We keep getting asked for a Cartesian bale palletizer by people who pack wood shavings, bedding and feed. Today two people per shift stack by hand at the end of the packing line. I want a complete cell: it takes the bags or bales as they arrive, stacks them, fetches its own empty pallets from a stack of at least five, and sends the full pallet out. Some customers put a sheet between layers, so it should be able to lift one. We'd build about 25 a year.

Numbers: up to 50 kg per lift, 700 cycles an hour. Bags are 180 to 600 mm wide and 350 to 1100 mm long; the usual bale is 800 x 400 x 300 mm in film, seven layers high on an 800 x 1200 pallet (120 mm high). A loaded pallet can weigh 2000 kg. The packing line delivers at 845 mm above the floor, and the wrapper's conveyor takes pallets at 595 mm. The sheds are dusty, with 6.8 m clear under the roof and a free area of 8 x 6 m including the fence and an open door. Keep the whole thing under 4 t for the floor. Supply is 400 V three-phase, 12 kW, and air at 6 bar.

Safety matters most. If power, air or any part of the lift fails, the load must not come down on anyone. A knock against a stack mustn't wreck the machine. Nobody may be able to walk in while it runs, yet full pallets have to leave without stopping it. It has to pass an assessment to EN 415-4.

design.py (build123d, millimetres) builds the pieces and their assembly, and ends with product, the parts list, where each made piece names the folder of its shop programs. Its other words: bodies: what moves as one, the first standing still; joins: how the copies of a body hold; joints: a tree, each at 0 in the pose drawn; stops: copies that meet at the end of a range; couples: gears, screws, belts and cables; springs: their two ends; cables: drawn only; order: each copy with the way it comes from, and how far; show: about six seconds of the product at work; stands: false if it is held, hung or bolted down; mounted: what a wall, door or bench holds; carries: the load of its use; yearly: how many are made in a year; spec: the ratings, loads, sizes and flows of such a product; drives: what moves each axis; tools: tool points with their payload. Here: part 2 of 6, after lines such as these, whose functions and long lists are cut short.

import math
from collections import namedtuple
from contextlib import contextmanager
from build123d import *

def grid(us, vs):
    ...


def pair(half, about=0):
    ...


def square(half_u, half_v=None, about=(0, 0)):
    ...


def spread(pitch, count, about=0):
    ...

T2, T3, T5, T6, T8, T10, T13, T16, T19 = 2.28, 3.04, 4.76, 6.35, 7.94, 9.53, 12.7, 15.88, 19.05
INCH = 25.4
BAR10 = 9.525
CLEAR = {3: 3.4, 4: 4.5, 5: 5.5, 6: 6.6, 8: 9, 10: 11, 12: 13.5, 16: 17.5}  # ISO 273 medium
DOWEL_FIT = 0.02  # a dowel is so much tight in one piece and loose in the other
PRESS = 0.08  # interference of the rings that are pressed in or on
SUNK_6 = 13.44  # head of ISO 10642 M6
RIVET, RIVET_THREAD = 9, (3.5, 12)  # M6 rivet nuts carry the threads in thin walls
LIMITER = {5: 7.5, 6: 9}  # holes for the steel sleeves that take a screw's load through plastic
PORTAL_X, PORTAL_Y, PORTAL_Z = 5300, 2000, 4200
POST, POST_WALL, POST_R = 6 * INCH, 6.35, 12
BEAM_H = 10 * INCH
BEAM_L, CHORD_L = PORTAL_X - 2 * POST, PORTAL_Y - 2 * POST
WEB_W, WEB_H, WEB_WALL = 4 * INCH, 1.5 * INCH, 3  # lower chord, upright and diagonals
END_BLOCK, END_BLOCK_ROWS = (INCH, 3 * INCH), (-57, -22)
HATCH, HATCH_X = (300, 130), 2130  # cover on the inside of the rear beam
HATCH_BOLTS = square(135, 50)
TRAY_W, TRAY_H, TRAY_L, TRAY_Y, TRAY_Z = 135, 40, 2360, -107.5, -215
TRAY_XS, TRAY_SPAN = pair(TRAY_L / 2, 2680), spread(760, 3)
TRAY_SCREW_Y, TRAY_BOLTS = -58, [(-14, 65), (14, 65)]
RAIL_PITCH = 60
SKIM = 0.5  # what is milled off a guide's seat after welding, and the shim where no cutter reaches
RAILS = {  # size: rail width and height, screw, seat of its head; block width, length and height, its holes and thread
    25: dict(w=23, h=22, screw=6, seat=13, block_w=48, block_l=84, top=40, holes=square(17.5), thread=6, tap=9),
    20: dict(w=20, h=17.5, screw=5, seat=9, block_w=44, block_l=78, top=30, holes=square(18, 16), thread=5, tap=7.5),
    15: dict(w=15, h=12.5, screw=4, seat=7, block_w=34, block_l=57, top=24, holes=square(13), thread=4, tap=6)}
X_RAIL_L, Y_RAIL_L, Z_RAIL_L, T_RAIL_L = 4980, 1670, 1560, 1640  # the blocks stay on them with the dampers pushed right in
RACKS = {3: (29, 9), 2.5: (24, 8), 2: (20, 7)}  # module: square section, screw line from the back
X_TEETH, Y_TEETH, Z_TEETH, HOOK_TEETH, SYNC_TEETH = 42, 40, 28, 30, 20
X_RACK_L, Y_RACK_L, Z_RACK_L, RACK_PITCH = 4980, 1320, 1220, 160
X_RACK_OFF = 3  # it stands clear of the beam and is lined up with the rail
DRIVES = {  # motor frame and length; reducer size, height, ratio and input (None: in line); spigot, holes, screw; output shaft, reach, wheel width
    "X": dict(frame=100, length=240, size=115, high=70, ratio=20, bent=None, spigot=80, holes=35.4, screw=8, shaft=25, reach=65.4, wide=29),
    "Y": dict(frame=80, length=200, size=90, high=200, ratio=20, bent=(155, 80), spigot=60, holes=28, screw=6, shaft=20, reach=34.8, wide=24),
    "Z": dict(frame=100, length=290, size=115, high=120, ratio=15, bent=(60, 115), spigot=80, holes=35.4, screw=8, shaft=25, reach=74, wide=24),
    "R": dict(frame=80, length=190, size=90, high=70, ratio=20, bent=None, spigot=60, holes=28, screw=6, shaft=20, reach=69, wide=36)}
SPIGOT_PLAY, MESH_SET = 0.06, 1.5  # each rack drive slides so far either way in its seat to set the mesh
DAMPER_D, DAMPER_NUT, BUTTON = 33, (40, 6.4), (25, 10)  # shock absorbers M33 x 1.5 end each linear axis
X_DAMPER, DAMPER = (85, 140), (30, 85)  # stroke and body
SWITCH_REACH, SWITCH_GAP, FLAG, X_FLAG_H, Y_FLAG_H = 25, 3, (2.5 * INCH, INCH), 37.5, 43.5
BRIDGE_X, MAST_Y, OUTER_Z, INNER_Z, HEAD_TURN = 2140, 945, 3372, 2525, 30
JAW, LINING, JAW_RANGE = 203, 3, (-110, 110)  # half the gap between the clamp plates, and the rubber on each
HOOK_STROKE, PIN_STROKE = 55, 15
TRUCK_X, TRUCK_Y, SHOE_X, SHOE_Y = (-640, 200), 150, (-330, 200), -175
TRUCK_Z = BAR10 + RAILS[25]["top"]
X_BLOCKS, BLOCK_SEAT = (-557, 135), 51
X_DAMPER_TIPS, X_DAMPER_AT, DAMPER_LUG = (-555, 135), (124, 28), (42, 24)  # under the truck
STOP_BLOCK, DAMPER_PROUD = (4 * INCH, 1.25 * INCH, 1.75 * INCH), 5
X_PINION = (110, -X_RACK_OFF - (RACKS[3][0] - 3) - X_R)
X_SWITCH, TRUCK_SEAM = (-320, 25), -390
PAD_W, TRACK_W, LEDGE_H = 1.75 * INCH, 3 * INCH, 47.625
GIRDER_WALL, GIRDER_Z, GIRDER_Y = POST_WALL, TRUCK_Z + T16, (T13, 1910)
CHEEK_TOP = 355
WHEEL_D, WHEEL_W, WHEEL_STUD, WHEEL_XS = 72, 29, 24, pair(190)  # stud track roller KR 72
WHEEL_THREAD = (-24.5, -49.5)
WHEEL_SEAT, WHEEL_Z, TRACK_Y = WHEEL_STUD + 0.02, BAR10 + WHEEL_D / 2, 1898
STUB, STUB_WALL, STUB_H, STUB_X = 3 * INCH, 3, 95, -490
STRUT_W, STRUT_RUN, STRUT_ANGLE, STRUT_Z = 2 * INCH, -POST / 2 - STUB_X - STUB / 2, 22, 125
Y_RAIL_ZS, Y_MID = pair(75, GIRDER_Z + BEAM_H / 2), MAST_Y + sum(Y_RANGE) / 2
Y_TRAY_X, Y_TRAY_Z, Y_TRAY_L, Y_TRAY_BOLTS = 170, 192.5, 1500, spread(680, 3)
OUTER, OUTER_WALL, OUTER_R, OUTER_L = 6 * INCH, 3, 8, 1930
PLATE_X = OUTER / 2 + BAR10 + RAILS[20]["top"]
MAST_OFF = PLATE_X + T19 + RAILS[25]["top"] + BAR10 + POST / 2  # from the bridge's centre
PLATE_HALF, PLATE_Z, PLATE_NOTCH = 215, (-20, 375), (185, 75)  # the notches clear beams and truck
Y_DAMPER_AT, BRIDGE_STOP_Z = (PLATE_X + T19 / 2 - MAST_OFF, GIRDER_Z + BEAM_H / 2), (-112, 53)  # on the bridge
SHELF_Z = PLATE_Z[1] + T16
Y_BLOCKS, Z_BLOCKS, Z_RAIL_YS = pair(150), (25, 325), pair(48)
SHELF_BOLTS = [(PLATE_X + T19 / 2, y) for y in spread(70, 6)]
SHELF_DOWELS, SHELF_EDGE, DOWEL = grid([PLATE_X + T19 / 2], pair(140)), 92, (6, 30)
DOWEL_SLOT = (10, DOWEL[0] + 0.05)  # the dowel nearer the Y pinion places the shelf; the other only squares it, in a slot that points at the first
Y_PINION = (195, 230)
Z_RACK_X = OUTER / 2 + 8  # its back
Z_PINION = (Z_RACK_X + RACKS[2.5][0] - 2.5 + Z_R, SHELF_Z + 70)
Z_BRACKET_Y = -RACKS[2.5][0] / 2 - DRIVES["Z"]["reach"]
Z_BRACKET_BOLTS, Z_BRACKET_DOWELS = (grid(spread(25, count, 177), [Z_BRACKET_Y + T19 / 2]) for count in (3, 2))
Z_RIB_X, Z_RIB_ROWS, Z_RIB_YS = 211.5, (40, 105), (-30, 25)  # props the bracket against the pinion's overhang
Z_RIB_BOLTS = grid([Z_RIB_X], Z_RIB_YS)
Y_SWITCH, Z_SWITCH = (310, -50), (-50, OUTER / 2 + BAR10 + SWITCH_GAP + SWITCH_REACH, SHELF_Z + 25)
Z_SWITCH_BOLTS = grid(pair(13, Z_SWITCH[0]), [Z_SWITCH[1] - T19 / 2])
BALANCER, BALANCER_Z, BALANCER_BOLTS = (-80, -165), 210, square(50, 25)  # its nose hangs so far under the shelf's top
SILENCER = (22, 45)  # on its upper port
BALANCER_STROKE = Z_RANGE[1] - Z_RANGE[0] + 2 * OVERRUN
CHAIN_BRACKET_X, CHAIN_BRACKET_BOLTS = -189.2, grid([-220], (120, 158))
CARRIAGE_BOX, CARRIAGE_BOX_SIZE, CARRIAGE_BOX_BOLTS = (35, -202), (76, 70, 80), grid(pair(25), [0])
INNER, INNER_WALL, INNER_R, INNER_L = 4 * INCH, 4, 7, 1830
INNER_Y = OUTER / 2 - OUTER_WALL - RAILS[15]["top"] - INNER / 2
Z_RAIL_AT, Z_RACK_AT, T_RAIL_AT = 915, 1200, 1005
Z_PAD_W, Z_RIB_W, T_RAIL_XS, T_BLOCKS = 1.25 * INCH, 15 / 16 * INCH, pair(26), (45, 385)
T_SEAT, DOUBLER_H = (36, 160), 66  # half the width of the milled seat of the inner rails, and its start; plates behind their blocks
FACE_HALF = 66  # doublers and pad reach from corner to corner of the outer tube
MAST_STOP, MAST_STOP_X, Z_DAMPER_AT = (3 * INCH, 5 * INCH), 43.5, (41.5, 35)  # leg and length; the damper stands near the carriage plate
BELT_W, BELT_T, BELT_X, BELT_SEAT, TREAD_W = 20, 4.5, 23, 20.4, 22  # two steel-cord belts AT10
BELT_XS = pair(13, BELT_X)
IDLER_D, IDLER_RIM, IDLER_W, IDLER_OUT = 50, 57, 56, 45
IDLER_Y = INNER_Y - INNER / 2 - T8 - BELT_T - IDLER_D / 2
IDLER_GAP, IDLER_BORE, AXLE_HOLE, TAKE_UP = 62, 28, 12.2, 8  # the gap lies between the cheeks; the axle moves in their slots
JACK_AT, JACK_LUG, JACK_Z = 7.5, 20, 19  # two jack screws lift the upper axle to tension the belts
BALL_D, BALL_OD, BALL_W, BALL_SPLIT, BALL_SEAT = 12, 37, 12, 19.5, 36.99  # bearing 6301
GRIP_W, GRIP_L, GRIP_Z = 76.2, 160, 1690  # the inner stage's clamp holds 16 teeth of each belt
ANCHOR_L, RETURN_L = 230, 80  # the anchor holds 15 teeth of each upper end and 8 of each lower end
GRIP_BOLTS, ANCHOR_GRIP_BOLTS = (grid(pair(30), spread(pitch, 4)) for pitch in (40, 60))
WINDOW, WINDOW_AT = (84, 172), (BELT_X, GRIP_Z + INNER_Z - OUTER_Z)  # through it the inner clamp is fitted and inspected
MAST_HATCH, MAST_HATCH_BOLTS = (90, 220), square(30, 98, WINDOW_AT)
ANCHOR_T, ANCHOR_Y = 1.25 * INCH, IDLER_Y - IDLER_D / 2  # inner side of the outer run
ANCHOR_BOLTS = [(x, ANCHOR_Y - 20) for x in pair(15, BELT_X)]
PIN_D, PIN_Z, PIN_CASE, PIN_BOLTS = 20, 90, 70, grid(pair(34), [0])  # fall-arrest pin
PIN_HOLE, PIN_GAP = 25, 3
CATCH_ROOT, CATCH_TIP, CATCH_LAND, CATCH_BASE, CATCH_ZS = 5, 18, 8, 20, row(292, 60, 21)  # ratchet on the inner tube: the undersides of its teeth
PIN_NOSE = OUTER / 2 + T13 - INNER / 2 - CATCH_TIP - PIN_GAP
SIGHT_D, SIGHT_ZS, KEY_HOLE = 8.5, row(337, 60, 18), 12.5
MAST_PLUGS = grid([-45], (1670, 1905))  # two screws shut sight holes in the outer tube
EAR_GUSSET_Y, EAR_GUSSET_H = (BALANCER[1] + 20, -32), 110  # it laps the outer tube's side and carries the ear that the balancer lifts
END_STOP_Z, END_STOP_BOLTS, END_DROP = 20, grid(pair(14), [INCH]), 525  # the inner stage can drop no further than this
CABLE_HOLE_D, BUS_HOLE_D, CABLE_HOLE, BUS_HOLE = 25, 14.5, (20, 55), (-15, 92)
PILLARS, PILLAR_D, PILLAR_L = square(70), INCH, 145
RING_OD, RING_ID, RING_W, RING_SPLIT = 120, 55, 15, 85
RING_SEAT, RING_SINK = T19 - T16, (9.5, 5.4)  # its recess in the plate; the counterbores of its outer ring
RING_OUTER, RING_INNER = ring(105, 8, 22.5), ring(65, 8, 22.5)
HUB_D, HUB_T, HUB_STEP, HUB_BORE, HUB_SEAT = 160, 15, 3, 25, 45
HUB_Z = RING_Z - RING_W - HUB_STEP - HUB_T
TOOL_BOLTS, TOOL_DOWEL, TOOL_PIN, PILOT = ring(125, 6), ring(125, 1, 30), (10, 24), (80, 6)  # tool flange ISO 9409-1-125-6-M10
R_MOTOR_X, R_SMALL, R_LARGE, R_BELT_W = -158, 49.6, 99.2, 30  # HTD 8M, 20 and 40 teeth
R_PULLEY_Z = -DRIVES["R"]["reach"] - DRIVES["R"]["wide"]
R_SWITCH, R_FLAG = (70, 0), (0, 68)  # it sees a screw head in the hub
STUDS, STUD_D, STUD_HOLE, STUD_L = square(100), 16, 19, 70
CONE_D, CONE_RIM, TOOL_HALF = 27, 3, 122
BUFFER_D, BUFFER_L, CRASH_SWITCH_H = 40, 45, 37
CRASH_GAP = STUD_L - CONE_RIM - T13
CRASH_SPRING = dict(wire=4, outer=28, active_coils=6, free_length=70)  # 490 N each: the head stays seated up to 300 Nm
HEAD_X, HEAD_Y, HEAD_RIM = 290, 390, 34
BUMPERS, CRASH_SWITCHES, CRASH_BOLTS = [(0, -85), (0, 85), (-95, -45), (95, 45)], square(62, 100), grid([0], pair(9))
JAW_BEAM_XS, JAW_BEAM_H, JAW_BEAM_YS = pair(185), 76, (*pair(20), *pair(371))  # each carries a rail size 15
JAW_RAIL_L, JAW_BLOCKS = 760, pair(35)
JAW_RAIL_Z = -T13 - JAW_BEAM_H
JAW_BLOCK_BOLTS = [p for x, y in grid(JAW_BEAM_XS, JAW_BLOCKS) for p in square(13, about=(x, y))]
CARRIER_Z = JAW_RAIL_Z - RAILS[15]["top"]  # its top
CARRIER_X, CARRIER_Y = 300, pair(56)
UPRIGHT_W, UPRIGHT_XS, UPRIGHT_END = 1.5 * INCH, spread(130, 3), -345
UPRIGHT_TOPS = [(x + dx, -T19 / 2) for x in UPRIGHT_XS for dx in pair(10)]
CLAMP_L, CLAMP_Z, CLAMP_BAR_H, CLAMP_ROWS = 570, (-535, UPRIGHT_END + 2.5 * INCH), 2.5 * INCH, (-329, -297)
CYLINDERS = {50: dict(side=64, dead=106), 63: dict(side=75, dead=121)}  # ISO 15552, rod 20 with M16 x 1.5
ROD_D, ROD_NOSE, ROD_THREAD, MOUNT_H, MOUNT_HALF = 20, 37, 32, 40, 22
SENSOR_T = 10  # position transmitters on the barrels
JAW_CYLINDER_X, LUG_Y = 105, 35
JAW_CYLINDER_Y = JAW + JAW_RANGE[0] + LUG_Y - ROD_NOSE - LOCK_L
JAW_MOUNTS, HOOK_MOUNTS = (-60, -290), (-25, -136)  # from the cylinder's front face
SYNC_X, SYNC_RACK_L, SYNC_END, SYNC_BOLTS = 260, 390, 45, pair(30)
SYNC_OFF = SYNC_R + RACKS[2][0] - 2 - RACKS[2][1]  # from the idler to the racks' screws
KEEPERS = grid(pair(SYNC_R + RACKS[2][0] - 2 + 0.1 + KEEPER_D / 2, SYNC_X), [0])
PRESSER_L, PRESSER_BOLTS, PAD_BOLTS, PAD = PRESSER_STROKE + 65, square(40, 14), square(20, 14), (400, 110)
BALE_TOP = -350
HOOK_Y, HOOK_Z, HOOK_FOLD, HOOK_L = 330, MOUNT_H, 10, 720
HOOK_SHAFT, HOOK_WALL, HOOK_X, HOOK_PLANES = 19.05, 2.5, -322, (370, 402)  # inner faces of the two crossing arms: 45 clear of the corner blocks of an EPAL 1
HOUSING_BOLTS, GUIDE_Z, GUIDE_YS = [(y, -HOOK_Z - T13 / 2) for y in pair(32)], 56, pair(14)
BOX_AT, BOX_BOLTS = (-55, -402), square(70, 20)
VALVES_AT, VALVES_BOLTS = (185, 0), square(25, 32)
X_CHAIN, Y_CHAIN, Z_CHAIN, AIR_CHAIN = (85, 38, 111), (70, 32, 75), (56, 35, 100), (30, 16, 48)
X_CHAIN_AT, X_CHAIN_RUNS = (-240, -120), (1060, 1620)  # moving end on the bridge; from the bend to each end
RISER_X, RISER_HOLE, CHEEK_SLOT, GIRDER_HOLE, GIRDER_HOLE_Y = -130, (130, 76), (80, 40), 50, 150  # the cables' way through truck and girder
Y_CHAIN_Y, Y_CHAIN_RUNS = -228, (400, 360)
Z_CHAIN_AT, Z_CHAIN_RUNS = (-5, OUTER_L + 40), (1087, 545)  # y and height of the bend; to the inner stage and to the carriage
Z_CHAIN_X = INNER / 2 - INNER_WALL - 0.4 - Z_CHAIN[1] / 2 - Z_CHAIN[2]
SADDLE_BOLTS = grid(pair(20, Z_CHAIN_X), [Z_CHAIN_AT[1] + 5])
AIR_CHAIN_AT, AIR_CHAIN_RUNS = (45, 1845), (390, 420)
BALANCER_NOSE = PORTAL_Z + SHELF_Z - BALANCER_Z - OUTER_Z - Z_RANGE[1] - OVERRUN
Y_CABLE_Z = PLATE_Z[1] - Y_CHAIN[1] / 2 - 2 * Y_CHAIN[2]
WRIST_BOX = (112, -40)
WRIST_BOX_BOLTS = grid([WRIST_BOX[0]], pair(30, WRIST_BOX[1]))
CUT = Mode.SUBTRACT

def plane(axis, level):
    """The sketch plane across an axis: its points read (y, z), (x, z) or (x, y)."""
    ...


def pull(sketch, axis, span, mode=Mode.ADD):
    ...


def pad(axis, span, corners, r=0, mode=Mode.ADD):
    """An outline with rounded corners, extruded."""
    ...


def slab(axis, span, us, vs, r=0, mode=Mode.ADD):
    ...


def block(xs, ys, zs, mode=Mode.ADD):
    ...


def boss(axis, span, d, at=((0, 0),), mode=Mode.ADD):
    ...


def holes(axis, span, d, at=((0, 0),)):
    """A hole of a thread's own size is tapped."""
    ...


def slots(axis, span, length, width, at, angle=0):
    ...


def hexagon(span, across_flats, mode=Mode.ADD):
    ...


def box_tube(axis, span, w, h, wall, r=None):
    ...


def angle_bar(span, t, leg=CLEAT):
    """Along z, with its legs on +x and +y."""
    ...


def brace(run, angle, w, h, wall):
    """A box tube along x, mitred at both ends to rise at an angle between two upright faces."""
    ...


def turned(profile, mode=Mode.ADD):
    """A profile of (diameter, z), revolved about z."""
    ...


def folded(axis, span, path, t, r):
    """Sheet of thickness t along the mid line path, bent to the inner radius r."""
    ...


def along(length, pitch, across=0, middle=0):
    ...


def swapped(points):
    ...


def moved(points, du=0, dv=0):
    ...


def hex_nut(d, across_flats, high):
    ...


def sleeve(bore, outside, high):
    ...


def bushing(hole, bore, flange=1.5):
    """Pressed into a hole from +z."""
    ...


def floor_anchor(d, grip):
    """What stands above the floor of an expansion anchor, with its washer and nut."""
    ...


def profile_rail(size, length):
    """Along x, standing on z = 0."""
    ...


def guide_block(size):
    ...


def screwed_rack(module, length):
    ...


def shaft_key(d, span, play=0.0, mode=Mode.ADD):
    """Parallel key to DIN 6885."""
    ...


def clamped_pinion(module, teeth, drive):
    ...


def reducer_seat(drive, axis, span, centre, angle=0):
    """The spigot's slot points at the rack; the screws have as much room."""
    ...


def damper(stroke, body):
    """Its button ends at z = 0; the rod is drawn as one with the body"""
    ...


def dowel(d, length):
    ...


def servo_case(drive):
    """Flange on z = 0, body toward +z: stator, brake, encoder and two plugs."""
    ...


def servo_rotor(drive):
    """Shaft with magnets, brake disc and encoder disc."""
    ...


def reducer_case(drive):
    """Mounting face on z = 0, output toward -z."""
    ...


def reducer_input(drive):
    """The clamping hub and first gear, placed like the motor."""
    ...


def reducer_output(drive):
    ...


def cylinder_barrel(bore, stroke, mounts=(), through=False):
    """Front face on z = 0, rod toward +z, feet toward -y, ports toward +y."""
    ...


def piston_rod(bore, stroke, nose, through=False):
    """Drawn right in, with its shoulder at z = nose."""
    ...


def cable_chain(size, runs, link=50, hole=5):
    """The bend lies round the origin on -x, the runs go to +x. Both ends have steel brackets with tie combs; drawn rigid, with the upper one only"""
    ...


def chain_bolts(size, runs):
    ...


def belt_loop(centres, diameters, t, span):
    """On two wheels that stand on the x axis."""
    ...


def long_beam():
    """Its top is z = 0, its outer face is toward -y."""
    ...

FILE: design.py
def make_front_beam():
    with BuildPart() as beam:
        long_beam()
        holes("Y", (-POST, 0), 6, [(x + s + dx - PORTAL_X / 2, TRAY_Z + dz) for x in TRAY_XS for s in TRAY_SPAN for dx, dz in TRAY_BOLTS])
    return beam.part


def make_rear_beam():
    with BuildPart() as beam:
        long_beam()
        holes("Y", (0, POST), 6, moved(HATCH_BOLTS, -HATCH_X, -BEAM_H / 2))
        holes("Y", (0, POST), 50, [(x, -BEAM_H / 2) for x in spread(80, 3, -HATCH_X)])  # round hand holes
    return beam.part


def make_beam_hatch():
    with BuildPart() as hatch:
        slab("Y", (0, T2), pair(HATCH[0] / 2), pair(HATCH[1] / 2), 8)
        holes("Y", (0, T2), CLEAR[6], HATCH_BOLTS)
    return hatch.part


def rail_pad(size, wide, length):
    """Flat bar that is welded on, then milled to a seat with a shoulder and tapped, both of a pair in one set-up."""
    with BuildPart() as bar:
        block(pair(length / 2), pair(wide / 2), (0, T13))
        block(pair(length / 2), (-wide / 2, RAILS[size]["w"] / 2), (BAR10, T13), CUT)
        holes("Z", (0, BAR10), RAILS[size]["screw"], along(length, RAIL_PITCH))
    return bar.part


def make_x_rail_pad():
    with BuildPart() as bar:  # too long to be milled true: its one rail is levelled on a shim
        block(pair(X_RAIL_L / 2), pair(PAD_W / 2), (0, BAR10))
        holes("Z", (0, BAR10), RAILS[25]["screw"], along(X_RAIL_L, RAIL_PITCH))
    return bar.part


def make_x_rail_shim():
    with BuildPart() as shim:
        block(pair(X_RAIL_L / 2), pair(RAILS[25]["w"] / 2), (0, SKIM))
        holes("Z", (0, SKIM), CLEAR[6], along(X_RAIL_L, RAIL_PITCH))
    return shim.part


def make_wheel_track():
    with BuildPart() as track:
        block(pair(BEAM_L / 2 - 10), pair(TRACK_W / 2), (0, BAR10))
    return track.part


def make_rack_ledge():
    with BuildPart() as ledge:
        block(pair(X_RACK_L / 2), (-T19, 0), (-LEDGE_H, 0))
        holes("Z", (-18, 0), 6, along(X_RACK_L, RACK_PITCH, -X_RACK_OFF - RACKS[3][1]))
    return ledge.part


def make_rack_end_block():
    with BuildPart() as end:
        block(pair(POST / 2), (-END_BLOCK[0], 0), (-END_BLOCK[1], 0))
        holes("Y", (-END_BLOCK[0], 0), CLEAR[6], grid([0], END_BLOCK_ROWS))
    return end.part


def make_stop_block():
    long, wide, high = STOP_BLOCK
    with BuildPart() as stop:  # over the beam's inner web; the truck passes above it
        block((-long, 0), pair(wide / 2), (0, high))
    return stop.part


def switch_flag(high):
    with BuildPart() as flag:
        block(pair(FLAG[0] / 2), pair(FLAG[1] / 2), (0, high))
    return flag.part


def make_switch_flag():
    return switch_flag(X_FLAG_H)


def make_bridge_flag():
    return switch_flag(Y_FLAG_H)


def make_mast_flag():
    return switch_flag(BAR10)


def make_tray_bracket():
    with BuildPart() as bracket:
        folded("X", pair(27), [(-T5 / 2, 82), (-T5 / 2, -T5 / 2), (TRAY_Y - TRAY_W / 2, -T5 / 2)], T5, 6)
        holes("Y", (-T5, 0), CLEAR[6], TRAY_BOLTS)
        holes("Z", (-T5, 0), 5, [(0, TRAY_SCREW_Y)])
    return bracket.part


def make_cable_tray():
    with BuildPart() as tray:
        half = (TRAY_W - T2) / 2
        folded("X", pair(TRAY_L / 2 - 1), [(-half, TRAY_H), (-half, T2 / 2), (half, T2 / 2), (half, TRAY_H)], T2, 2.5)
        holes("Z", (0, T2), CLEAR[5], grid(TRAY_SPAN, [TRAY_SCREW_Y - TRAY_Y]))
        slots("Z", (0, T2), 230, 50, grid([-1000, -540, -220, 220, 540, 1000], [-10]))
    return tray.part


def make_post_anchor():
    return floor_anchor(16, T19)


def make_x_rail():
    return profile_rail(25, X_RAIL_L)


def make_x_block():
    return guide_block(25)


def make_x_rack():
    return screwed_rack(3, X_RACK_L)


def make_buffer():
    with BuildPart() as buffer:
        turned([(0, -12), (10, -12), (10, 0), (BUFFER_D, 0), (BUFFER_D, BUFFER_L - 4), (BUFFER_D - 8, BUFFER_L), (0, BUFFER_L)])
    return buffer.part


def make_x_damper():
    return damper(*X_DAMPER)


def make_damper():
    return damper(*DAMPER)


def make_damper_nut():
    return sleeve(DAMPER_D, *DAMPER_NUT)  # its spanner slots are left out


def make_reference_switch():
    with BuildPart() as switch:
        boss("Z", (-SWITCH_REACH, 26), 12)
        hexagon((0, 4), 17)
    return switch.part


def make_limit_switch():
    return make_reference_switch()


# ================================================================ Bridge
def block_seat():
    """Milled through both plates of the truck once the bridge is welded."""
    block(TRUCK_X, pair(BLOCK_SEAT / 2, POST / 2), (0, SKIM), CUT)


def make_truck_plate():
    span = (0, T16)
    with BuildPart() as plate:
        pad("Z", span, [(TRUCK_SEAM, 0), (SHOE_X[0], SHOE_Y), (SHOE_X[1], SHOE_Y), (TRUCK_X[1], TRUCK_Y), (TRUCK_SEAM, TRUCK_Y)], 3)
        holes("Z", span, CLEAR[6], moved(RAILS[25]["holes"], X_BLOCKS[1], POST / 2))
        block_seat()
        reducer_seat("X", "Z", span, X_PINION, 90)
        holes("Z", span, CLEAR[5], moved(chain_bolts(X_CHAIN, (0,)), *X_CHAIN_AT))
        holes("Z", span, 12, [X_SWITCH])
        slab("Z", span, pair(RISER_HOLE[0] / 2, RISER_X), pair(RISER_HOLE[1] / 2, X_CHAIN_AT[1]), 15, CUT)
    return plate.part


def make_truck_arm():
    with BuildPart() as arm:  # welded on, as the whole truck is longer than the mill's travel
        slab("Z", (0, T16), (TRUCK_X[0], TRUCK_SEAM), (0, TRUCK_Y), 3)
        holes("Z", (0, T16), CLEAR[6], moved(RAILS[25]["holes"], X_BLOCKS[0], POST / 2))
        block_seat()
    return arm.part


def make_damper_lug():
    wide, below = DAMPER_LUG
    with BuildPart() as lug:
        slab("Z", (-T19, 0), pair(wide / 2), (-below, TRUCK_Z - X_DAMPER_AT[1]))
        holes("Z", (-T19, 0), DAMPER_D)
    return lug.part


def make_bridge_girder():
    with BuildPart() as girder:
        box_tube("Y", GIRDER_Y, POST, BEAM_H, GIRDER_WALL, POST_R)
        holes("X", (0, POST), RIVET, [(Y_MID + y, Y_TRAY_Z + 45 - GIRDER_Z - BEAM_H / 2) for y in Y_TRAY_BOLTS])
        holes("X", (0, POST), GIRDER_HOLE, [(GIRDER_HOLE_Y, Y_CABLE_Z - GIRDER_Z - BEAM_H / 2)])
    return girder.part


def make_front_cheek():
    with BuildPart() as cheek:
        pad("Y", (0, T13), [(-105, GIRDER_Z), (105, GIRDER_Z), (105, CHEEK_TOP - 50), (70, CHEEK_TOP), (-70, CHEEK_TOP), (-105, CHEEK_TOP - 50)])
        slots("Y", (0, T13), *CHEEK_SLOT, [(0, Y_CABLE_Z)])
    return cheek.part


def make_rear_cheek():
    reach = WHEEL_XS[1] + 45
    with BuildPart() as cheek:
        pad("Y", (0, T13), [(-reach, 16), (reach, 16), (reach, 85), (85, CHEEK_TOP), (-85, CHEEK_TOP), (-reach, 85)], 15)
        holes("Y", (0, T13), WHEEL_SEAT, grid(WHEEL_XS, [WHEEL_Z]))
        holes("Y", (0, T13), DAMPER_D, [Y_DAMPER_AT])
    return cheek.part


def make_strut_foot():
    with BuildPart() as foot:
        box_tube("Z", (0, STUB_H), STUB, STUB, STUB_WALL)
    return foot.part


def make_bridge_strut():
    with BuildPart() as strut:
        brace(STRUT_RUN, STRUT_ANGLE, STRUT_W, WEB_H, WEB_WALL)
    return strut.part


def make_y_rail_pad():
    return rail_pad(25, PAD_W, Y_RAIL_L)


def make_y_rack_pad():
    with BuildPart() as bar:
        block(pair(Y_RACK_L / 2), pair(T19 / 2, -RACKS[2.5][1]), (-T13, 0))
        holes("Z", (-T13, 0), 6, along(Y_RACK_L, RACK_PITCH, -RACKS[2.5][1]))
    return bar.part


def make_bridge_stop():
    with BuildPart() as stop:  # its foot spreads the damper's moment over the girder's side
        angle_bar(BRIDGE_STOP_Z, T13)
        holes("Y", (0, T13), DAMPER_D, [(-POST / 2 - Y_DAMPER_AT[0], 0)])
    return stop.part


def make_y_chain_tray():
    with BuildPart() as tray:
        back, lip = (POST + T2) / 2, Y_TRAY_X + Y_CHAIN[0] / 2 + 6
        folded("Y", pair(Y_TRAY_L / 2), [(back, 62), (back, -T2 / 2), (lip, -T2 / 2), (lip, 25)], T2, 2.5)
        holes("X", pair(T2, back), CLEAR[6], grid(Y_TRAY_BOLTS, [45]))
    return tray.part


def make_girder_grommet():
    return bushing(GIRDER_HOLE, GIRDER_HOLE - 3)


def make_truck_grommet():
    with BuildPart() as trim:
        box_tube("Z", (0, T16), *RISER_HOLE, 2, 15)
    return trim.part


def make_cheek_grommet():
    with BuildPart() as trim:
        with BuildSketch(plane("Y", 0)) as outline:
            SlotOverall(*CHEEK_SLOT)
            SlotOverall(*[size - 4 for size in CHEEK_SLOT], mode=CUT)
        pull(outline, "Y", (0, T13))
    return trim.part


def make_rivet_nut():
    start, end = RIVET_THREAD
    with BuildPart() as nut:  # its bulge behind the wall is left out
        turned([(7, 0), (RIVET, 0), (RIVET, -end), (6, -end), (6, -start), (7, -start)])
    return nut.part


def make_roller_spacer():
    return sleeve(WHEEL_STUD + 1, 52, T13)


def make_track_roller_stud():
    with BuildPart() as stud:
        turned([(0, WHEEL_THREAD[1]), (WHEEL_STUD, WHEEL_THREAD[1]), (WHEEL_STUD, 0), (44, 0), (44, 3), (30, 3), (30, WHEEL_W - 1), (44, WHEEL_W - 1), (44, WHEEL_W + 2), (0, WHEEL_W + 2)])
    return stud.part


def make_track_roller():
    with BuildPart() as roller:
        turned([(44.4, 1), (WHEEL_D - 2, 1), (WHEEL_D, 2), (WHEEL_D, WHEEL_W), (WHEEL_D - 2, WHEEL_W + 1), (44.4, WHEEL_W + 1),
                (44.4, WHEEL_W - 1.1), (30.06, WHEEL_W - 1.1), (30.06, 3.1), (44.4, 3.1)])
    return roller.part


def make_roller_nut():
    return hex_nut(WHEEL_STUD, 36, 12)


def make_y_rail():
    return profile_rail(25, Y_RAIL_L)


def make_y_block():
    return guide_block(25)


def make_y_rack():
    return screwed_rack(2.5, Y_RACK_L)


def make_x_pinion():
    return clamped_pinion(3, X_TEETH, "X")


def make_y_pinion():
    return clamped_pinion(2.5, Y_TEETH, "Y")


def make_z_pinion():
    return clamped_pinion(2.5, Z_TEETH, "Z")


def make_shaft_end_washer():
    return sleeve(CLEAR[6], 32, 3)


def make_x_chain():
    return cable_chain(X_CHAIN, X_CHAIN_RUNS)


def make_y_chain():
    return cable_chain(Y_CHAIN, Y_CHAIN_RUNS)


# ================================================================ Servo motors and reducers
def make_x_motor():
    return servo_case("X")


def make_x_rotor():
    return servo_rotor("X")


def make_x_reducer():
    return reducer_case("X")


def make_x_reducer_input():
    return reducer_input("X")


def make_x_reducer_output():
    return reducer_output("X")


def make_y_motor():
    return servo_case("Y")


def make_y_rotor():
    return servo_rotor("Y")


def make_y_reducer():
    return reducer_case("Y")


def make_y_reducer_input():
    return reducer_input("Y")


def make_y_reducer_output():
    return reducer_output("Y")


def make_z_motor():
    return servo_case("Z")


def make_z_rotor():
    return servo_rotor("Z")


def make_z_reducer():
    return reducer_case("Z")


def make_z_reducer_input():
    return reducer_input("Z")


def make_z_reducer_output():
    return reducer_output("Z")


def make_r_motor():
    return servo_case("R")


def make_r_rotor():
    return servo_rotor("R")


def make_r_reducer():
    return reducer_case("R")


def make_r_reducer_input():
    return reducer_input("R")


def make_r_reducer_output():
    return reducer_output("R")


# ================================================================ Carriage
def make_carriage_plate():
    span = (0, T19)
    with BuildPart() as plate:
        side = [(PLATE_NOTCH[0], PLATE_Z[0]), PLATE_NOTCH, (PLATE_HALF, PLATE_NOTCH[1]), (PLATE_HALF, PLATE_Z[1])]
        pad("X", span, side + [(-y, z) for y, z in reversed(side)], 8)
        slab("X", span, pair(95), (85, 265), 20, CUT)
        holes("X", span, CLEAR[6], [p for at in grid(Y_BLOCKS, Y_RAIL_ZS) for p in moved(RAILS[25]["holes"], *at)])
        holes("X", span, CLEAR[5], [p for at in grid(Z_RAIL_YS, Z_BLOCKS) for p in moved(swapped(RAILS[20]["holes"]), *at)])
        holes("Z", (PLATE_Z[1] - 24, PLATE_Z[1]), 8, moved(SHELF_BOLTS, -PLATE_X))
        holes("Z", (PLATE_Z[1] - 18, PLATE_Z[1]), DOWEL[0] - DOWEL_FIT, moved(SHELF_DOWELS, -PLATE_X))
    return plate.part


def y_chain_bolts():
    return [(MAST_OFF + Y_TRAY_X + y, Y_CHAIN_Y - x) for x, y in chain_bolts(Y_CHAIN, (0,))]


def make_carriage_shelf():
    span, chain_x = (0, T16), MAST_OFF + Y_TRAY_X
    with BuildPart() as shelf:
        pad("Z", span, [(-155, -240), (chain_x + 40, -240), (chain_x + 40, -175), (340, -175), (340, 120), (260, 120), (260, 285), (PLATE_X, 285), (0, 175), (-240, 175), (-240, SHELF_EDGE),
                        (PLATE_X, SHELF_EDGE), (PLATE_X, ANCHOR_Y - BELT_T - 3), (-20, ANCHOR_Y - BELT_T - 3), (-20, -102), (-155, -102)], 6)
        slab("Z", span, pair(39, BALANCER[0]), (BALANCER[1] - 52, BALANCER[1] + 39), 4, CUT)
        slab("Z", span, (225, 290), (-190, 75), 20, CUT)
        holes("Z", span, 8, moved(BALANCER_BOLTS, *BALANCER))
        holes("Z", span, CLEAR[8], SHELF_BOLTS + Z_BRACKET_BOLTS + Z_RIB_BOLTS + ANCHOR_BOLTS)
        holes("Z", span, DOWEL[0] - DOWEL_FIT, Z_BRACKET_DOWELS)
        holes("Z", span, DOWEL[0] + DOWEL_FIT, [SHELF_DOWELS[1]])
        slots("Z", span, *DOWEL_SLOT, [SHELF_DOWELS[0]], 90)
        reducer_seat("Y", "Z", span, Y_PINION)
        holes("Z", span, CLEAR[5], y_chain_bolts() + Z_SWITCH_BOLTS + moved(CARRIAGE_BOX_BOLTS, *CARRIAGE_BOX))
        holes("Z", span, 6, CHAIN_BRACKET_BOLTS)
        holes("Z", span, 12, [Y_SWITCH])
    return shelf.part


def make_z_drive_bracket():
    span = (0, T19)
    with BuildPart() as bracket:
        pad("Y", span, [(140, 0), (222, 0), (222, 130), (82, 130), (82, 12), (128, 12)], 4)
        reducer_seat("Z", "Y", span, (Z_PINION[0], Z_PINION[1] - SHELF_Z))
        holes("Y", span, CLEAR[8], grid([Z_RIB_X], Z_RIB_ROWS))
        holes("Z", (0, 22), 8, moved(Z_BRACKET_BOLTS, 0, -Z_BRACKET_Y))
        holes("Z", (0, 18), DOWEL[0] + DOWEL_FIT, moved(Z_BRACKET_DOWELS, 0, -Z_BRACKET_Y))
    return bracket.part


def make_dowel():
    return dowel(*DOWEL)


def make_switch_holder():
    x, y, z = Z_SWITCH
    with BuildPart() as holder:
        block(pair(0.75 * INCH), (-T19, 0), (0, 38))
        holes("Y", (-T19, 0), 12, [(0, z - SHELF_Z)])
        holes("Z", (0, 15), 5, moved(Z_SWITCH_BOLTS, -x, -y))
    return holder.part


def make_z_drive_rib():
    face = Z_BRACKET_Y + T19
    with BuildPart() as rib:
        pad("X", pair(T19 / 2), [(face, 0), (face + 125, 0), (face + 125, 18), (face + 22, 130), (face, 130)], 3)
        holes("Y", (face, face + 22), 8, grid([0], Z_RIB_ROWS))
        holes("Z", (0, 22), 8, grid([0], Z_RIB_YS))
    return rib.part


def belt_grooves(length):
    """The seats of both belts in a face on z = 0."""
    for x in BELT_XS:
        block(pair(BELT_SEAT / 2, x - BELT_X), pair(length), (-BELT_T, 0), CUT)


def make_belt_anchor():
    with BuildPart() as anchor:  # the belts' ends meet in it, in plain view
        block(pair(GRIP_W / 2), pair(ANCHOR_L / 2), (-ANCHOR_T, 0))
        belt_grooves(ANCHOR_L)
        holes("Z", (-ANCHOR_T, 0), CLEAR[6], ANCHOR_GRIP_BOLTS)
        holes("Y", (-ANCHOR_L / 2, 24 - ANCHOR_L / 2), 8, moved(ANCHOR_BOLTS, -BELT_X, -ANCHOR_Y))
    return anchor.part


def make_belt_cap():
    with BuildPart() as cap:  # its teeth lie between those of the belts and are left out
        block(pair(GRIP_W / 2), pair(GRIP_L / 2), (-BAR10, 0))
        belt_grooves(GRIP_L)
        with Locations(Pos(0, 0, -BAR10) * Rot(180, 0, 0)), Locations(*GRIP_BOLTS):
            CounterSinkHole(CLEAR[6] / 2, SUNK_6 / 2, BAR10, 90)
    return cap.part


def belt_plate(length, bolts):
    with BuildPart() as plate:
        slab("Z", (0, T8), pair(GRIP_W / 2), pair(length / 2), 4)
        holes("Z", (0, T8), 6, bolts)
    return plate.part


def make_belt_seat():
    return belt_plate(GRIP_L, GRIP_BOLTS)


def make_belt_plate():
    return belt_plate(ANCHOR_L, ANCHOR_GRIP_BOLTS)  # its teeth are left out


def make_chain_bracket():
    """Carries the standing ends of both mast chains."""
    x, lift = CHAIN_BRACKET_X - T3 / 2, OUTER_Z - PORTAL_Z - SHELF_Z
    with BuildPart() as bracket:
        folded("Y", (-40, 170), [(x - 48, T3 / 2), (x, T3 / 2), (x, 235)], T3, 4)
        slab("X", pair(T3, x), (-15, 145), (35, 195), 20, CUT)
        holes("Z", (0, T3), CLEAR[6], CHAIN_BRACKET_BOLTS)
        for d, size, runs, bend in ((5, Z_CHAIN, Z_CHAIN_RUNS, Z_CHAIN_AT), (3, AIR_CHAIN, AIR_CHAIN_RUNS, AIR_CHAIN_AT)):
            holes("X", pair(T3, x), CLEAR[d], moved(mast_chain_bolts(size, runs[1:], bend), 0, lift))
    return bracket.part


def make_balancer_barrel():
    with BuildPart() as barrel:
        slab("Z", (-BALANCER_Z - 12, -BALANCER_Z), pair(62), pair(37.5), 6)
        cylinder_barrel(63, BALANCER_STROKE)
        boss("X", (-SILENCER[1] - CYLINDERS[63]["side"] / 2, 0), SILENCER[0], [(0, 16 - CYLINDERS[63]["dead"] - BALANCER_STROKE)])
        holes("Z", (-BALANCER_Z - 12, -BALANCER_Z), CLEAR[8], BALANCER_BOLTS)
    return barrel.part


def make_balancer_rod():
    return piston_rod(63, BALANCER_STROKE, BALANCER_NOSE)


# ================================================================ Mast
def mast_chain_bolts(size, runs, bend):
    return [(bend[0] + y, bend[1] - x) for x, y in chain_bolts(size, runs)]


def z_chain_bolts():
    """Those of the end that moves with the inner stage; a long key reaches them through both tubes."""
    return mast_chain_bolts(Z_CHAIN, Z_CHAIN_RUNS, Z_CHAIN_AT)


def telescope_block_bolts(heights=T_BLOCKS):
    return [p for at in grid(T_RAIL_XS, heights) for p in moved(RAILS[15]["holes"], *at)]


def make_outer_tube():
    with BuildPart() as tube:
        box_tube("Z", (0, OUTER_L), OUTER, OUTER, OUTER_WALL, OUTER_R)
        holes("Y", (0, OUTER), CLEAR[4], telescope_block_bolts())
        holes("X", (0, OUTER), PIN_HOLE, [(INNER_Y, PIN_Z)])
        holes("X", (-OUTER, 0), 3, mast_chain_bolts(AIR_CHAIN, AIR_CHAIN_RUNS, AIR_CHAIN_AT))
        holes("X", (-OUTER, 0), KEY_HOLE, z_chain_bolts())
        holes("X", (-OUTER, 0), RIVET, MAST_PLUGS)
        holes("X", (-OUTER, 0), CLEAR[8], moved(END_STOP_BOLTS, 0, END_STOP_Z))
        slab("Y", (-OUTER, 0), *[pair(size / 2, middle) for size, middle in zip(WINDOW, WINDOW_AT)], 10, CUT)
        holes("Y", (-OUTER, 0), 4, MAST_HATCH_BOLTS)
    return tube.part


def make_mast_hatch():
    with BuildPart() as hatch:
        slab("Y", (-T3, 0), *[pair(size / 2, middle) for size, middle in zip(MAST_HATCH, WINDOW_AT)], 6)
        holes("Y", (-T3, 0), CLEAR[4], MAST_HATCH_BOLTS)
    return hatch.part

def make_block_doubler():
    """Takes the moment of the inner stage from a pair of blocks to the corners of the outer tube."""
    with BuildPart() as plate:
        slab("Y", (0, T10), pair(FACE_HALF), pair(DOUBLER_H / 2), 5)
        holes("Y", (0, T10), CLEAR[4], telescope_block_bolts([0]))
    return plate.part


def make_block_shim():
    with BuildPart() as shim:  # peeled to suit the tube's inside, which no cutter reaches
        block(pair(20), pair(RAILS[15]["block_w"] / 2), (0, SKIM))
        holes("Z", (0, SKIM), CLEAR[4], RAILS[15]["holes"])
    return shim.part


def make_jack_lug():
    with BuildPart() as lug:
        block((0, JACK_LUG), pair(T19 / 2), (0, T13))
        holes("Z", (0, T13), 8, [(JACK_AT, 0)])
    return lug.part


def make_end_stop():
    with BuildPart() as stop:
        block((0, T19), pair(INCH), (0, 2 * INCH))
        holes("X", (0, T19), 8, END_STOP_BOLTS)
    return stop.part


def make_end_lug():
    with BuildPart() as lug:
        block((-T19, 0), pair(INCH), (0, 2 * INCH))
    return lug.part


def make_catch_strip():
    """The arrest pin runs in behind any tooth, and the next one lands square on it."""
    teeth = [p for z in CATCH_ZS for p in ((CATCH_ROOT, z), (CATCH_TIP, z), (CATCH_TIP, z + CATCH_LAND), (CATCH_ROOT, z + CATCH_BASE))]
    low, top = CATCH_ZS[0] - CATCH_BASE, CATCH_ZS[-1] + 2 * CATCH_BASE
    with BuildPart() as strip:
        pad("Y", pair(T13 / 2), [(0, low), (CATCH_ROOT, low), *teeth, (CATCH_ROOT, top), (0, top)])
    return strip.part


def make_mast_collar():
    inside, outside, (x, y) = OUTER / 2 - OUTER_WALL, OUTER / 2 + 12, BALANCER
    gap = pair(IDLER_GAP / 2 + T6 + 1, BELT_X)
    with BuildPart() as collar:
        pad("Z", (-T13, 0), [(gap[1], -outside), (outside, -outside), (outside, outside), (-outside, outside), (-outside, -outside), (x - 22, y - 22), (x + 22, y - 22), (gap[0], -outside - 15),
                             (gap[0], -inside), (-inside, -inside), (-inside, inside), (inside, inside), (inside, -inside), (gap[1], -inside)], 3)
        holes("Z", (-T13, 0), CLEAR[16], [BALANCER])
    return collar.part


def make_collar_gusset():
    (tip, lap), corner = EAR_GUSSET_Y, -OUTER / 2
    with BuildPart() as gusset:
        pad("X", (-T6, 0), [(tip, 0), (lap, 0), (lap, EAR_GUSSET_H), (corner, EAR_GUSSET_H), (tip, T13)])
    return gusset.part


def make_z_rail_pad():
    return rail_pad(20, Z_PAD_W, Z_RAIL_L)


def make_z_rack_rib():
    with BuildPart() as rib:
        block(pair(Z_RACK_L / 2), (Z_RACK_X - OUTER / 2 - Z_RIB_W, Z_RACK_X - OUTER / 2), (-BAR10, 0))
        holes("Z", (-BAR10, 0), 6, along(Z_RACK_L, RACK_PITCH, -RACKS[2.5][1]))
    return rib.part


def make_idler_cheek():
    face, end = -OUTER / 2 - IDLER_Y, -22 - TAKE_UP
    with BuildPart() as cheek:
        pad("X", pair(T6 / 2), [(face, 115), (face - 12, 115), (-14, 30), (-22, 10), (-22, end + 10), (-12, end), (9, end), (15, end + 8), (15, 20), (face, 28)])
        slots("X", pair(T6), AXLE_HOLE + 0.3 + TAKE_UP, AXLE_HOLE + 0.3, [(0, -TAKE_UP / 2)], 90)
    return cheek.part


def make_mast_stop():
    leg, length = MAST_STOP
    with BuildPart() as stop:  # with two holes it serves either way up
        angle_bar(pair(length / 2), T13, leg)
        holes("X", (0, T13), DAMPER_D, grid([Z_DAMPER_AT[1]], pair(Z_DAMPER_AT[0])))
    return stop.part


def make_arrest_pad():
    with BuildPart() as plate:
        slab("Z", (-T13, 0), pair(FACE_HALF), pair(28), 5)
        holes("Z", (-T13, 0), PIN_D + 0.5)
        holes("Z", (-T13, 0), 6, PIN_BOLTS)
    return plate.part


def make_saddle_tab():
    wall, (left, right), top = -OUTER / 2, pair(32, Z_CHAIN_X), Z_CHAIN_AT[1] + 20
    with BuildPart() as tab:
        pad("Y", (0, T6), [(left, top), (left, OUTER_L), (wall - 12, OUTER_L - 70), (wall, OUTER_L - 70), (wall, OUTER_L), (right, OUTER_L), (right, top)])
        holes("Y", (0, T6), 6, SADDLE_BOLTS)
    return tab.part


def make_chain_saddle():
    span, centre = pair(T19 / 2), (Z_CHAIN_X, Z_CHAIN_AT[1])
    with BuildPart() as saddle:
        boss("Y", span, 2 * Z_CHAIN[2] - Z_CHAIN[1], [centre])
        slab("Y", span, pair(Z_CHAIN[2], Z_CHAIN_X), (OUTER_L - Z_CHAIN[2], OUTER_L + 5), mode=CUT)
        holes("Y", span, LIMITER[6], SADDLE_BOLTS)
    return saddle.part


def limiter(screw, length):
    """Sprung into its hole; its slit is left out"""
    return sleeve(CLEAR[screw], LIMITER[screw] + 0.08, length)


def make_saddle_limiter():
    return limiter(6, T19)


def make_belt_idler():
    half, seat = IDLER_W / 2, IDLER_W / 2 - BALL_W
    tread = [(d, x - BELT_X + side * TREAD_W / 2) for x in BELT_XS for d, side in ((IDLER_RIM, -1), (IDLER_D, -1), (IDLER_D, 1), (IDLER_RIM, 1))]
    with BuildPart() as idler:
        turned([(BALL_OD + 1, -half), (IDLER_RIM - 1, -half), (IDLER_RIM, 0.5 - half), *tread, (IDLER_RIM, half - 0.5), (IDLER_RIM - 1, half), (BALL_OD + 1, half), (BALL_SEAT, half - 0.5),
                (BALL_SEAT, seat), (IDLER_BORE, seat), (IDLER_BORE, -seat), (BALL_SEAT, -seat), (BALL_SEAT, 0.5 - half)])
    return idler.part


def spacer(length):
    with BuildPart() as tube:
        turned([(AXLE_HOLE, 0), (17.4, 0), (18, 0.3), (18, length - 0.3), (17.4, length), (AXLE_HOLE, length)])
    return tube.part


def make_idler_sleeve():
    return spacer(IDLER_W - 2 * BALL_W)


def make_idler_spacer():
    return spacer((IDLER_GAP - IDLER_W) / 2)


def make_idler_bearing_inner():
    return sleeve(BALL_D, BALL_SPLIT, BALL_W)


def make_idler_bearing_outer():
    return sleeve(BALL_SPLIT + 0.6, BALL_OD, BALL_W)


def make_telescope_belt():
    """It runs unbroken through the inner stage's clamp, and its ends meet in the anchor; drawn as a smooth loop"""
    return belt_loop((-IDLER_OUT, OUTER_L + IDLER_OUT), (IDLER_D, IDLER_D), BELT_T, pair(BELT_W / 2))


def make_z_rail():
    return profile_rail(20, Z_RAIL_L)


def make_z_block():
    return guide_block(20)


def make_z_rack():
    return screwed_rack(2.5, Z_RACK_L)


def make_telescope_rail():
    return profile_rail(15, T_RAIL_L)


def make_telescope_block():
    return guide_block(15)


def make_arrest_cylinder():
    with BuildPart() as case:
        slab("Z", (0, 8), pair(42), pair(25), 6)
        boss("Z", (0, PIN_CASE), 50)
        block(pair(6), (24, 24 + SENSOR_T), (22, 58))  # its switch
        holes("Z", (22, 32 + PIN_STROKE), 40.06)
        holes("Z", (0, 22), PIN_D + 0.06)
        holes("Z", (0, 8), CLEAR[6], PIN_BOLTS)
    return case.part


def make_arrest_pin():
    with BuildPart() as pin:
        turned([(0, -PIN_NOSE), (PIN_D - 0.6, -PIN_NOSE), (PIN_D, 0.3 - PIN_NOSE), (PIN_D, 22 + PIN_STROKE), (40, 22 + PIN_STROKE), (40, 32 + PIN_STROKE), (0, 32 + PIN_STROKE)])
    return pin.part


def make_z_chain():
    return cable_chain(Z_CHAIN, Z_CHAIN_RUNS, 40, CLEAR[5])


def make_air_chain():
    return cable_chain(AIR_CHAIN, AIR_CHAIN_RUNS, 30, CLEAR[3])


def make_inner_tube():
    with BuildPart() as tube:
        box_tube("Z", (T13, INNER_L), INNER, INNER, INNER_WALL, INNER_R)
        holes("Y", (0, INNER), 4, [p for x in T_RAIL_XS for p in swapped(along(T_RAIL_L, RAIL_PITCH, x, T_RAIL_AT))])
        slab("Y", (INNER / 2 - SKIM, INNER), pair(T_SEAT[0]), (T_SEAT[1], INNER_L + 20), 10, CUT)
        holes("X", (-INNER, 0), SIGHT_D, grid([0], SIGHT_ZS))
        for span, d in (((0, INNER), 5), ((-INNER, 0), KEY_HOLE)):
            holes("X", span, d, moved(z_chain_bolts(), -INNER_Y, OUTER_Z - INNER_Z))
        holes("Y", (-INNER, 0), CABLE_HOLE_D, [CABLE_HOLE])
        holes("X", (0, INNER), BUS_HOLE_D, [BUS_HOLE])
    return tube.part


def make_motor_cable_grommet():
    return bushing(CABLE_HOLE_D, CABLE_HOLE_D - 3.5)


def make_bus_grommet():
    return bushing(BUS_HOLE_D, BUS_HOLE_D - 3.5)


def make_mast_foot():
    with BuildPart() as foot:
        slab("Z", (0, T13), pair(85), pair(85), 12)
        holes("Z", (0, T13), CLEAR[10], PILLARS)
        holes("Z", (0, T13), 70)
    return foot.part


# ================================================================ Wrist
def make_wrist_plate():
    s, span = DRIVES["R"], (-T19, 0)
    with BuildPart() as plate:
        pad("Z", span, [(R_MOTOR_X - 52, -55), (-95, -92), (135, -92), (135, 92), (-95, 92), (R_MOTOR_X - 52, 55)], 12)
        slots("Z", span, CLEAR[12] + TAKE_UP, CLEAR[12], moved(PILLARS, 1 - TAKE_UP / 2))  # the plate slides to fit and tension the belt
        holes("Z", span, 70)
        holes("Z", span, s["spigot"] + SPIGOT_PLAY, [(R_MOTOR_X, 0)])
        holes("Z", span, CLEAR[s["screw"]], square(s["holes"], about=(R_MOTOR_X, 0)))
        holes("Z", span, CLEAR[5], WRIST_BOX_BOLTS)
    return plate.part


def make_wrist_pillar():
    with BuildPart() as pillar:
        boss("Z", (0, PILLAR_L), PILLAR_D)
        holes("Z", (0, 30), 10)
        holes("Z", (PILLAR_L - 30, PILLAR_L), 10)
    return pillar.part


def make_bearing_plate():
    span = (-RING_SEAT, T16)
    with BuildPart() as plate:
        slab("Z", span, pair(88), pair(88), 18)
        holes("Z", span, CLEAR[10], PILLARS)
        holes("Z", span, RING_SPLIT + 3)
        holes("Z", (-RING_SEAT, 0), RING_OD + 0.02)
        holes("Z", span, 5, RING_OUTER)
        holes("Z", span, 12, [R_SWITCH])
    return plate.part


def make_roller_ring_outer():
    with BuildPart() as race:
        turned([(RING_OD, 0), (RING_OD, -RING_W), (RING_SPLIT + 0.06, -RING_W), (RING_SPLIT + 0.06, -11.5), (RING_SPLIT + 8.06, -7.5), (RING_SPLIT + 0.06, -3.5), (RING_SPLIT + 0.06, 0)])
        holes("Z", (-RING_W, 0), CLEAR[5], RING_OUTER)
        holes("Z", (-RING_W, RING_SINK[1] - RING_W), RING_SINK[0], RING_OUTER)
    return race.part


def make_roller_ring_inner():
    with BuildPart() as race:
        turned([(RING_ID, 0), (RING_ID, -RING_W), (RING_SPLIT, -RING_W), (RING_SPLIT, -11.5), (RING_SPLIT + 8, -7.5), (RING_SPLIT, -3.5), (RING_SPLIT, 0)])
        holes("Z", (-RING_W, 0), 5, RING_INNER)
    return race.part


def make_wrist_hub():
    step, shoulder = HUB_T + HUB_STEP, R_PULLEY_Z - HUB_Z
    top = shoulder + DRIVES["R"]["wide"]
    with BuildPart() as hub:
        turned([(HUB_BORE, PILOT[1]), (PILOT[0] + 0.02, PILOT[1]), (PILOT[0] + 0.02, 0.5), (PILOT[0] + 1, 0), (HUB_D - 2, 0), (HUB_D, 1), (HUB_D, HUB_T - 1), (HUB_D - 2, HUB_T), (RING_SPLIT - 5, HUB_T),
                (RING_SPLIT - 5, step), (RING_ID - 0.02, step),
                (RING_ID - 0.02, step + RING_W), (RING_ID - 2, step + RING_W + 2), (RING_ID - 2, shoulder), (HUB_SEAT, shoulder), (HUB_SEAT, top - 1), (HUB_SEAT - 2, top), (HUB_BORE, top)])
        holes("Z", (0, step), CLEAR[5], RING_INNER)
        holes("Z", (0, HUB_T), 10, TOOL_BOLTS)
        holes("Z", (0, HUB_T), 6, [R_FLAG])
        holes("Z", (0, HUB_T), TOOL_PIN[0] + DOWEL_FIT, TOOL_DOWEL)
    return hub.part


def timing_pulley(d, bore):
    """Drawn to the roots of the belt's teeth."""
    wide = DRIVES["R"]["wide"]
    turned([(bore, 0), (d + 8, 0), (d + 8, 2), (d, 2), (d, wide - 2), (d + 8, wide - 2), (d + 8, wide), (bore, wide)])


def make_r_motor_pulley():
    s = DRIVES["R"]
    with BuildPart() as pulley:
        timing_pulley(R_SMALL, s["shaft"] + 0.02)
        shaft_key(s["shaft"], (0, s["wide"]), 0.02, CUT)
    return pulley.part


def make_r_hub_pulley():
    with BuildPart() as pulley:
        timing_pulley(R_LARGE, HUB_SEAT)  # drawn as one with its bush
    return pulley.part


def make_r_belt():
    return belt_loop((R_MOTOR_X, 0), (R_SMALL, R_LARGE), 3.4, pair(R_BELT_W / 2))


def terminal_box(size, bolts):
    """A box on z = 0 with a screwed lid."""
    with BuildPart() as box:
        slab("Z", (0, size[2]), pair(size[0] / 2), pair(size[1] / 2), 6)
        slab("Z", (size[2] - 22, size[2] - 20), pair(size[0] / 2 + 1.5), pair(size[1] / 2 + 1.5), 7)
        holes("Z", (0, 14), 5, bolts)
    return box.part


def make_carriage_box():
    return terminal_box(CARRIAGE_BOX_SIZE, CARRIAGE_BOX_BOLTS)


def make_wrist_box():
    return terminal_box((40, 90, 110), moved(WRIST_BOX_BOLTS, -WRIST_BOX[0], -WRIST_BOX[1]))


def make_tool_plate():
    span = (-T13, 0)
    with BuildPart() as plate:
        slab("Z", span, pair(TOOL_HALF), pair(TOOL_HALF), 22)
        holes("Z", span, PILOT[0] - PRESS)
        holes("Z", span, CLEAR[10], TOOL_BOLTS)
        holes("Z", span, TOOL_PIN[0] - DOWEL_FIT, TOOL_DOWEL)
        with Locations(*STUDS):
            CounterSinkHole(STUD_HOLE / 2, CONE_D / 2, T13, 90)
    return plate.part


def make_centring_ring():
    d, top = PILOT[0], PILOT[1] - 0.5
    with BuildPart() as pilot:
        turned([(d - 5, -T13), (d - 1, -T13), (d, 0.5 - T13), (d, top - 0.5), (d - 1, top), (d - 5, top)])
    return pilot.part


def make_seat_cone():
    bore, tip = STUD_D - PRESS, STUD_HOLE + 1
    with BuildPart() as cone:
        turned([(bore, (tip - CONE_D) / 2), (tip, (tip - CONE_D) / 2), (CONE_D, 0), (CONE_D, CONE_RIM), (bore + 1, CONE_RIM), (bore, CONE_RIM - 0.5)])
    return cone.part


def make_tool_dowel():
    return dowel(*TOOL_PIN)


def make_collision_stud():
    with BuildPart() as stud:
        turned([(0, -18), (12, -18), (12, 0), (STUD_D, 0), (STUD_D, STUD_L), (24, STUD_L), (24, STUD_L + 11), (0, STUD_L + 11)])
        hexagon((STUD_L + 4, STUD_L + 11), 8, CUT)
    return stud.part


def make_collision_spring():
    return sleeve(CRASH_SPRING["outer"] - 2 * CRASH_SPRING["wire"], CRASH_SPRING["outer"], CRASH_GAP)


# ================================================================ Head
def jaw_mounts(side):
    return [(side * (JAW_CYLINDER_X + x), side * (JAW_CYLINDER_Y + y)) for x in pair(MOUNT_HALF) for y in JAW_MOUNTS]


def hook_mounts():
    return grid(pair(MOUNT_HALF, HOOK_X), [y + (CYLINDERS[50]["dead"] + HOOK_STROKE) / 2 for y in HOOK_MOUNTS])


def make_head_plate():
    span, (bx, by), rim, ear = (-T13, 0), BOX_AT, HEAD_X - HEAD_RIM, KEEPERS[1][0] + 16
    with BuildPart() as plate:
        pad("Z", span, [(-HEAD_X, -HEAD_Y), (bx - 90, -HEAD_Y), (bx - 90, by - 35), (bx + 90, by - 35), (bx + 90, -HEAD_Y), (HEAD_X, -HEAD_Y), (HEAD_X, -30), (ear, -30), (ear, 30),
                        (HEAD_X, 30), (HEAD_X, HEAD_Y), (-HEAD_X, HEAD_Y), (-HEAD_X, 75), (HOOK_X - 36, 75), (HOOK_X - 36, -75), (-HEAD_X, -75)], 6)
        for s in (-1, 1):
            pad("Z", span, [(s * x, s * y) for x, y in ((-62, 120), (142, 120), (142, 50), (rim, 50), (rim, 352), (-62, 352))], 15, CUT)
            pad("Z", span, [(s * x, s * y) for x, y in ((-rim, 50), (-146, 50), (-146, 352), (-rim, 352))], 15, CUT)
        holes("Z", span, 12, STUDS)
        holes("Z", span, 10, BUMPERS)
        with Locations(*grid(JAW_BEAM_XS, JAW_BEAM_YS), *KEEPERS):
            CounterSinkHole(CLEAR[6] / 2, SUNK_6 / 2, T13, 90)
        holes("Z", span, CLEAR[6], jaw_mounts(1) + jaw_mounts(-1) + hook_mounts() + PRESSER_BOLTS)
        holes("Z", span, CLEAR[10], [(SYNC_X, 0)])
        holes("Z", span, CLEAR[5], moved(BOX_BOLTS, *BOX_AT) + moved(VALVES_BOLTS, *VALVES_AT) + [p for centre in CRASH_SWITCHES for p in moved(CRASH_BOLTS, *centre)])
        for end in ((-HEAD_X, 20 - HEAD_X), (HEAD_X - 20, HEAD_X)):
            holes("X", end, 6, [(y + dy, HOOK_Z + z) for y in pair(HOOK_Y) for dy, z in HOUSING_BOLTS])
    return plate.part


def make_collision_switch():
    with BuildPart() as switch:
        slab("Z", (0, CRASH_SWITCH_H), pair(9), pair(16), 2)
        holes("Z", (0, 14), 5, CRASH_BOLTS)
    return switch.part


def make_jaw_beam():
    """Takes the moment of the clamping force from one jaw to the other."""
    span = pair(T16 / 2)
    with BuildPart() as beam:
        slab("X", span, pair(JAW_RAIL_L / 2 + 5), (JAW_RAIL_Z, -T13), 3)
        slots("X", span, 145, 38, grid((*pair(112), *pair(278)), [JAW_RAIL_Z + JAW_BEAM_H / 2]))
        holes("Z", (-T13 - 18, -T13), 6, grid([0], JAW_BEAM_YS))
        holes("Z", (JAW_RAIL_Z, JAW_RAIL_Z + 13), 4, swapped(along(JAW_RAIL_L, RAIL_PITCH)))
    return beam.part


def make_jaw_rail():
    return profile_rail(15, JAW_RAIL_L)


def make_jaw_block():
    return guide_block(15)


def lug_bolts():
    return [(x, LUG_Y + T13 / 2) for x in pair(14, JAW_CYLINDER_X)]


def make_jaw_carrier():
    span = (-T10, 0)
    with BuildPart() as carrier:
        slab("Z", span, pair(CARRIER_X), CARRIER_Y, 8)
        slots("Z", span, 130, 32, [(0, 26)])
        holes("Z", span, CLEAR[4], JAW_BLOCK_BOLTS)
        holes("Z", span, CLEAR[6], lug_bolts())
        holes("Z", span, CLEAR[8], UPRIGHT_TOPS)
        holes("Z", span, 5, grid([SYNC_X - SYNC_OFF, -SYNC_X - SYNC_OFF], SYNC_BOLTS))
    return carrier.part


def make_jaw_lug():
    rod = -T13 - MOUNT_H - CARRIER_Z
    with BuildPart() as lug:
        slab("Y", (0, T13), pair(24), (0, rod + 22), 3)
        holes("Y", (0, T13), CLEAR[16], [(0, rod)])
        holes("Z", (0, 22), 6, moved(lug_bolts(), -JAW_CYLINDER_X, -LUG_Y))
    return lug.part


def make_jaw_upright():
    top = CARRIER_Z - T10
    with BuildPart() as upright:
        block(pair(UPRIGHT_W / 2), (-T19, 0), (UPRIGHT_END, top))
        holes("Z", (top - 26, top), 8, UPRIGHT_TOPS[2:4])
        holes("Y", (-T19, 0), 8, grid([0], CLAMP_ROWS))
    return upright.part


def make_clamp_plate():
    with BuildPart() as plate:
        slab("Y", (0, T5), pair(CLAMP_L / 2), CLAMP_Z, 12)
        holes("Y", (0, T5), CLEAR[8], grid(UPRIGHT_XS, CLAMP_ROWS))
    return plate.part


def make_grip_lining():
    with BuildPart() as lining:
        slab("Y", (-LINING, 0), pair(CLAMP_L / 2), (CLAMP_Z[0], BALE_TOP), 12)
    return lining.part
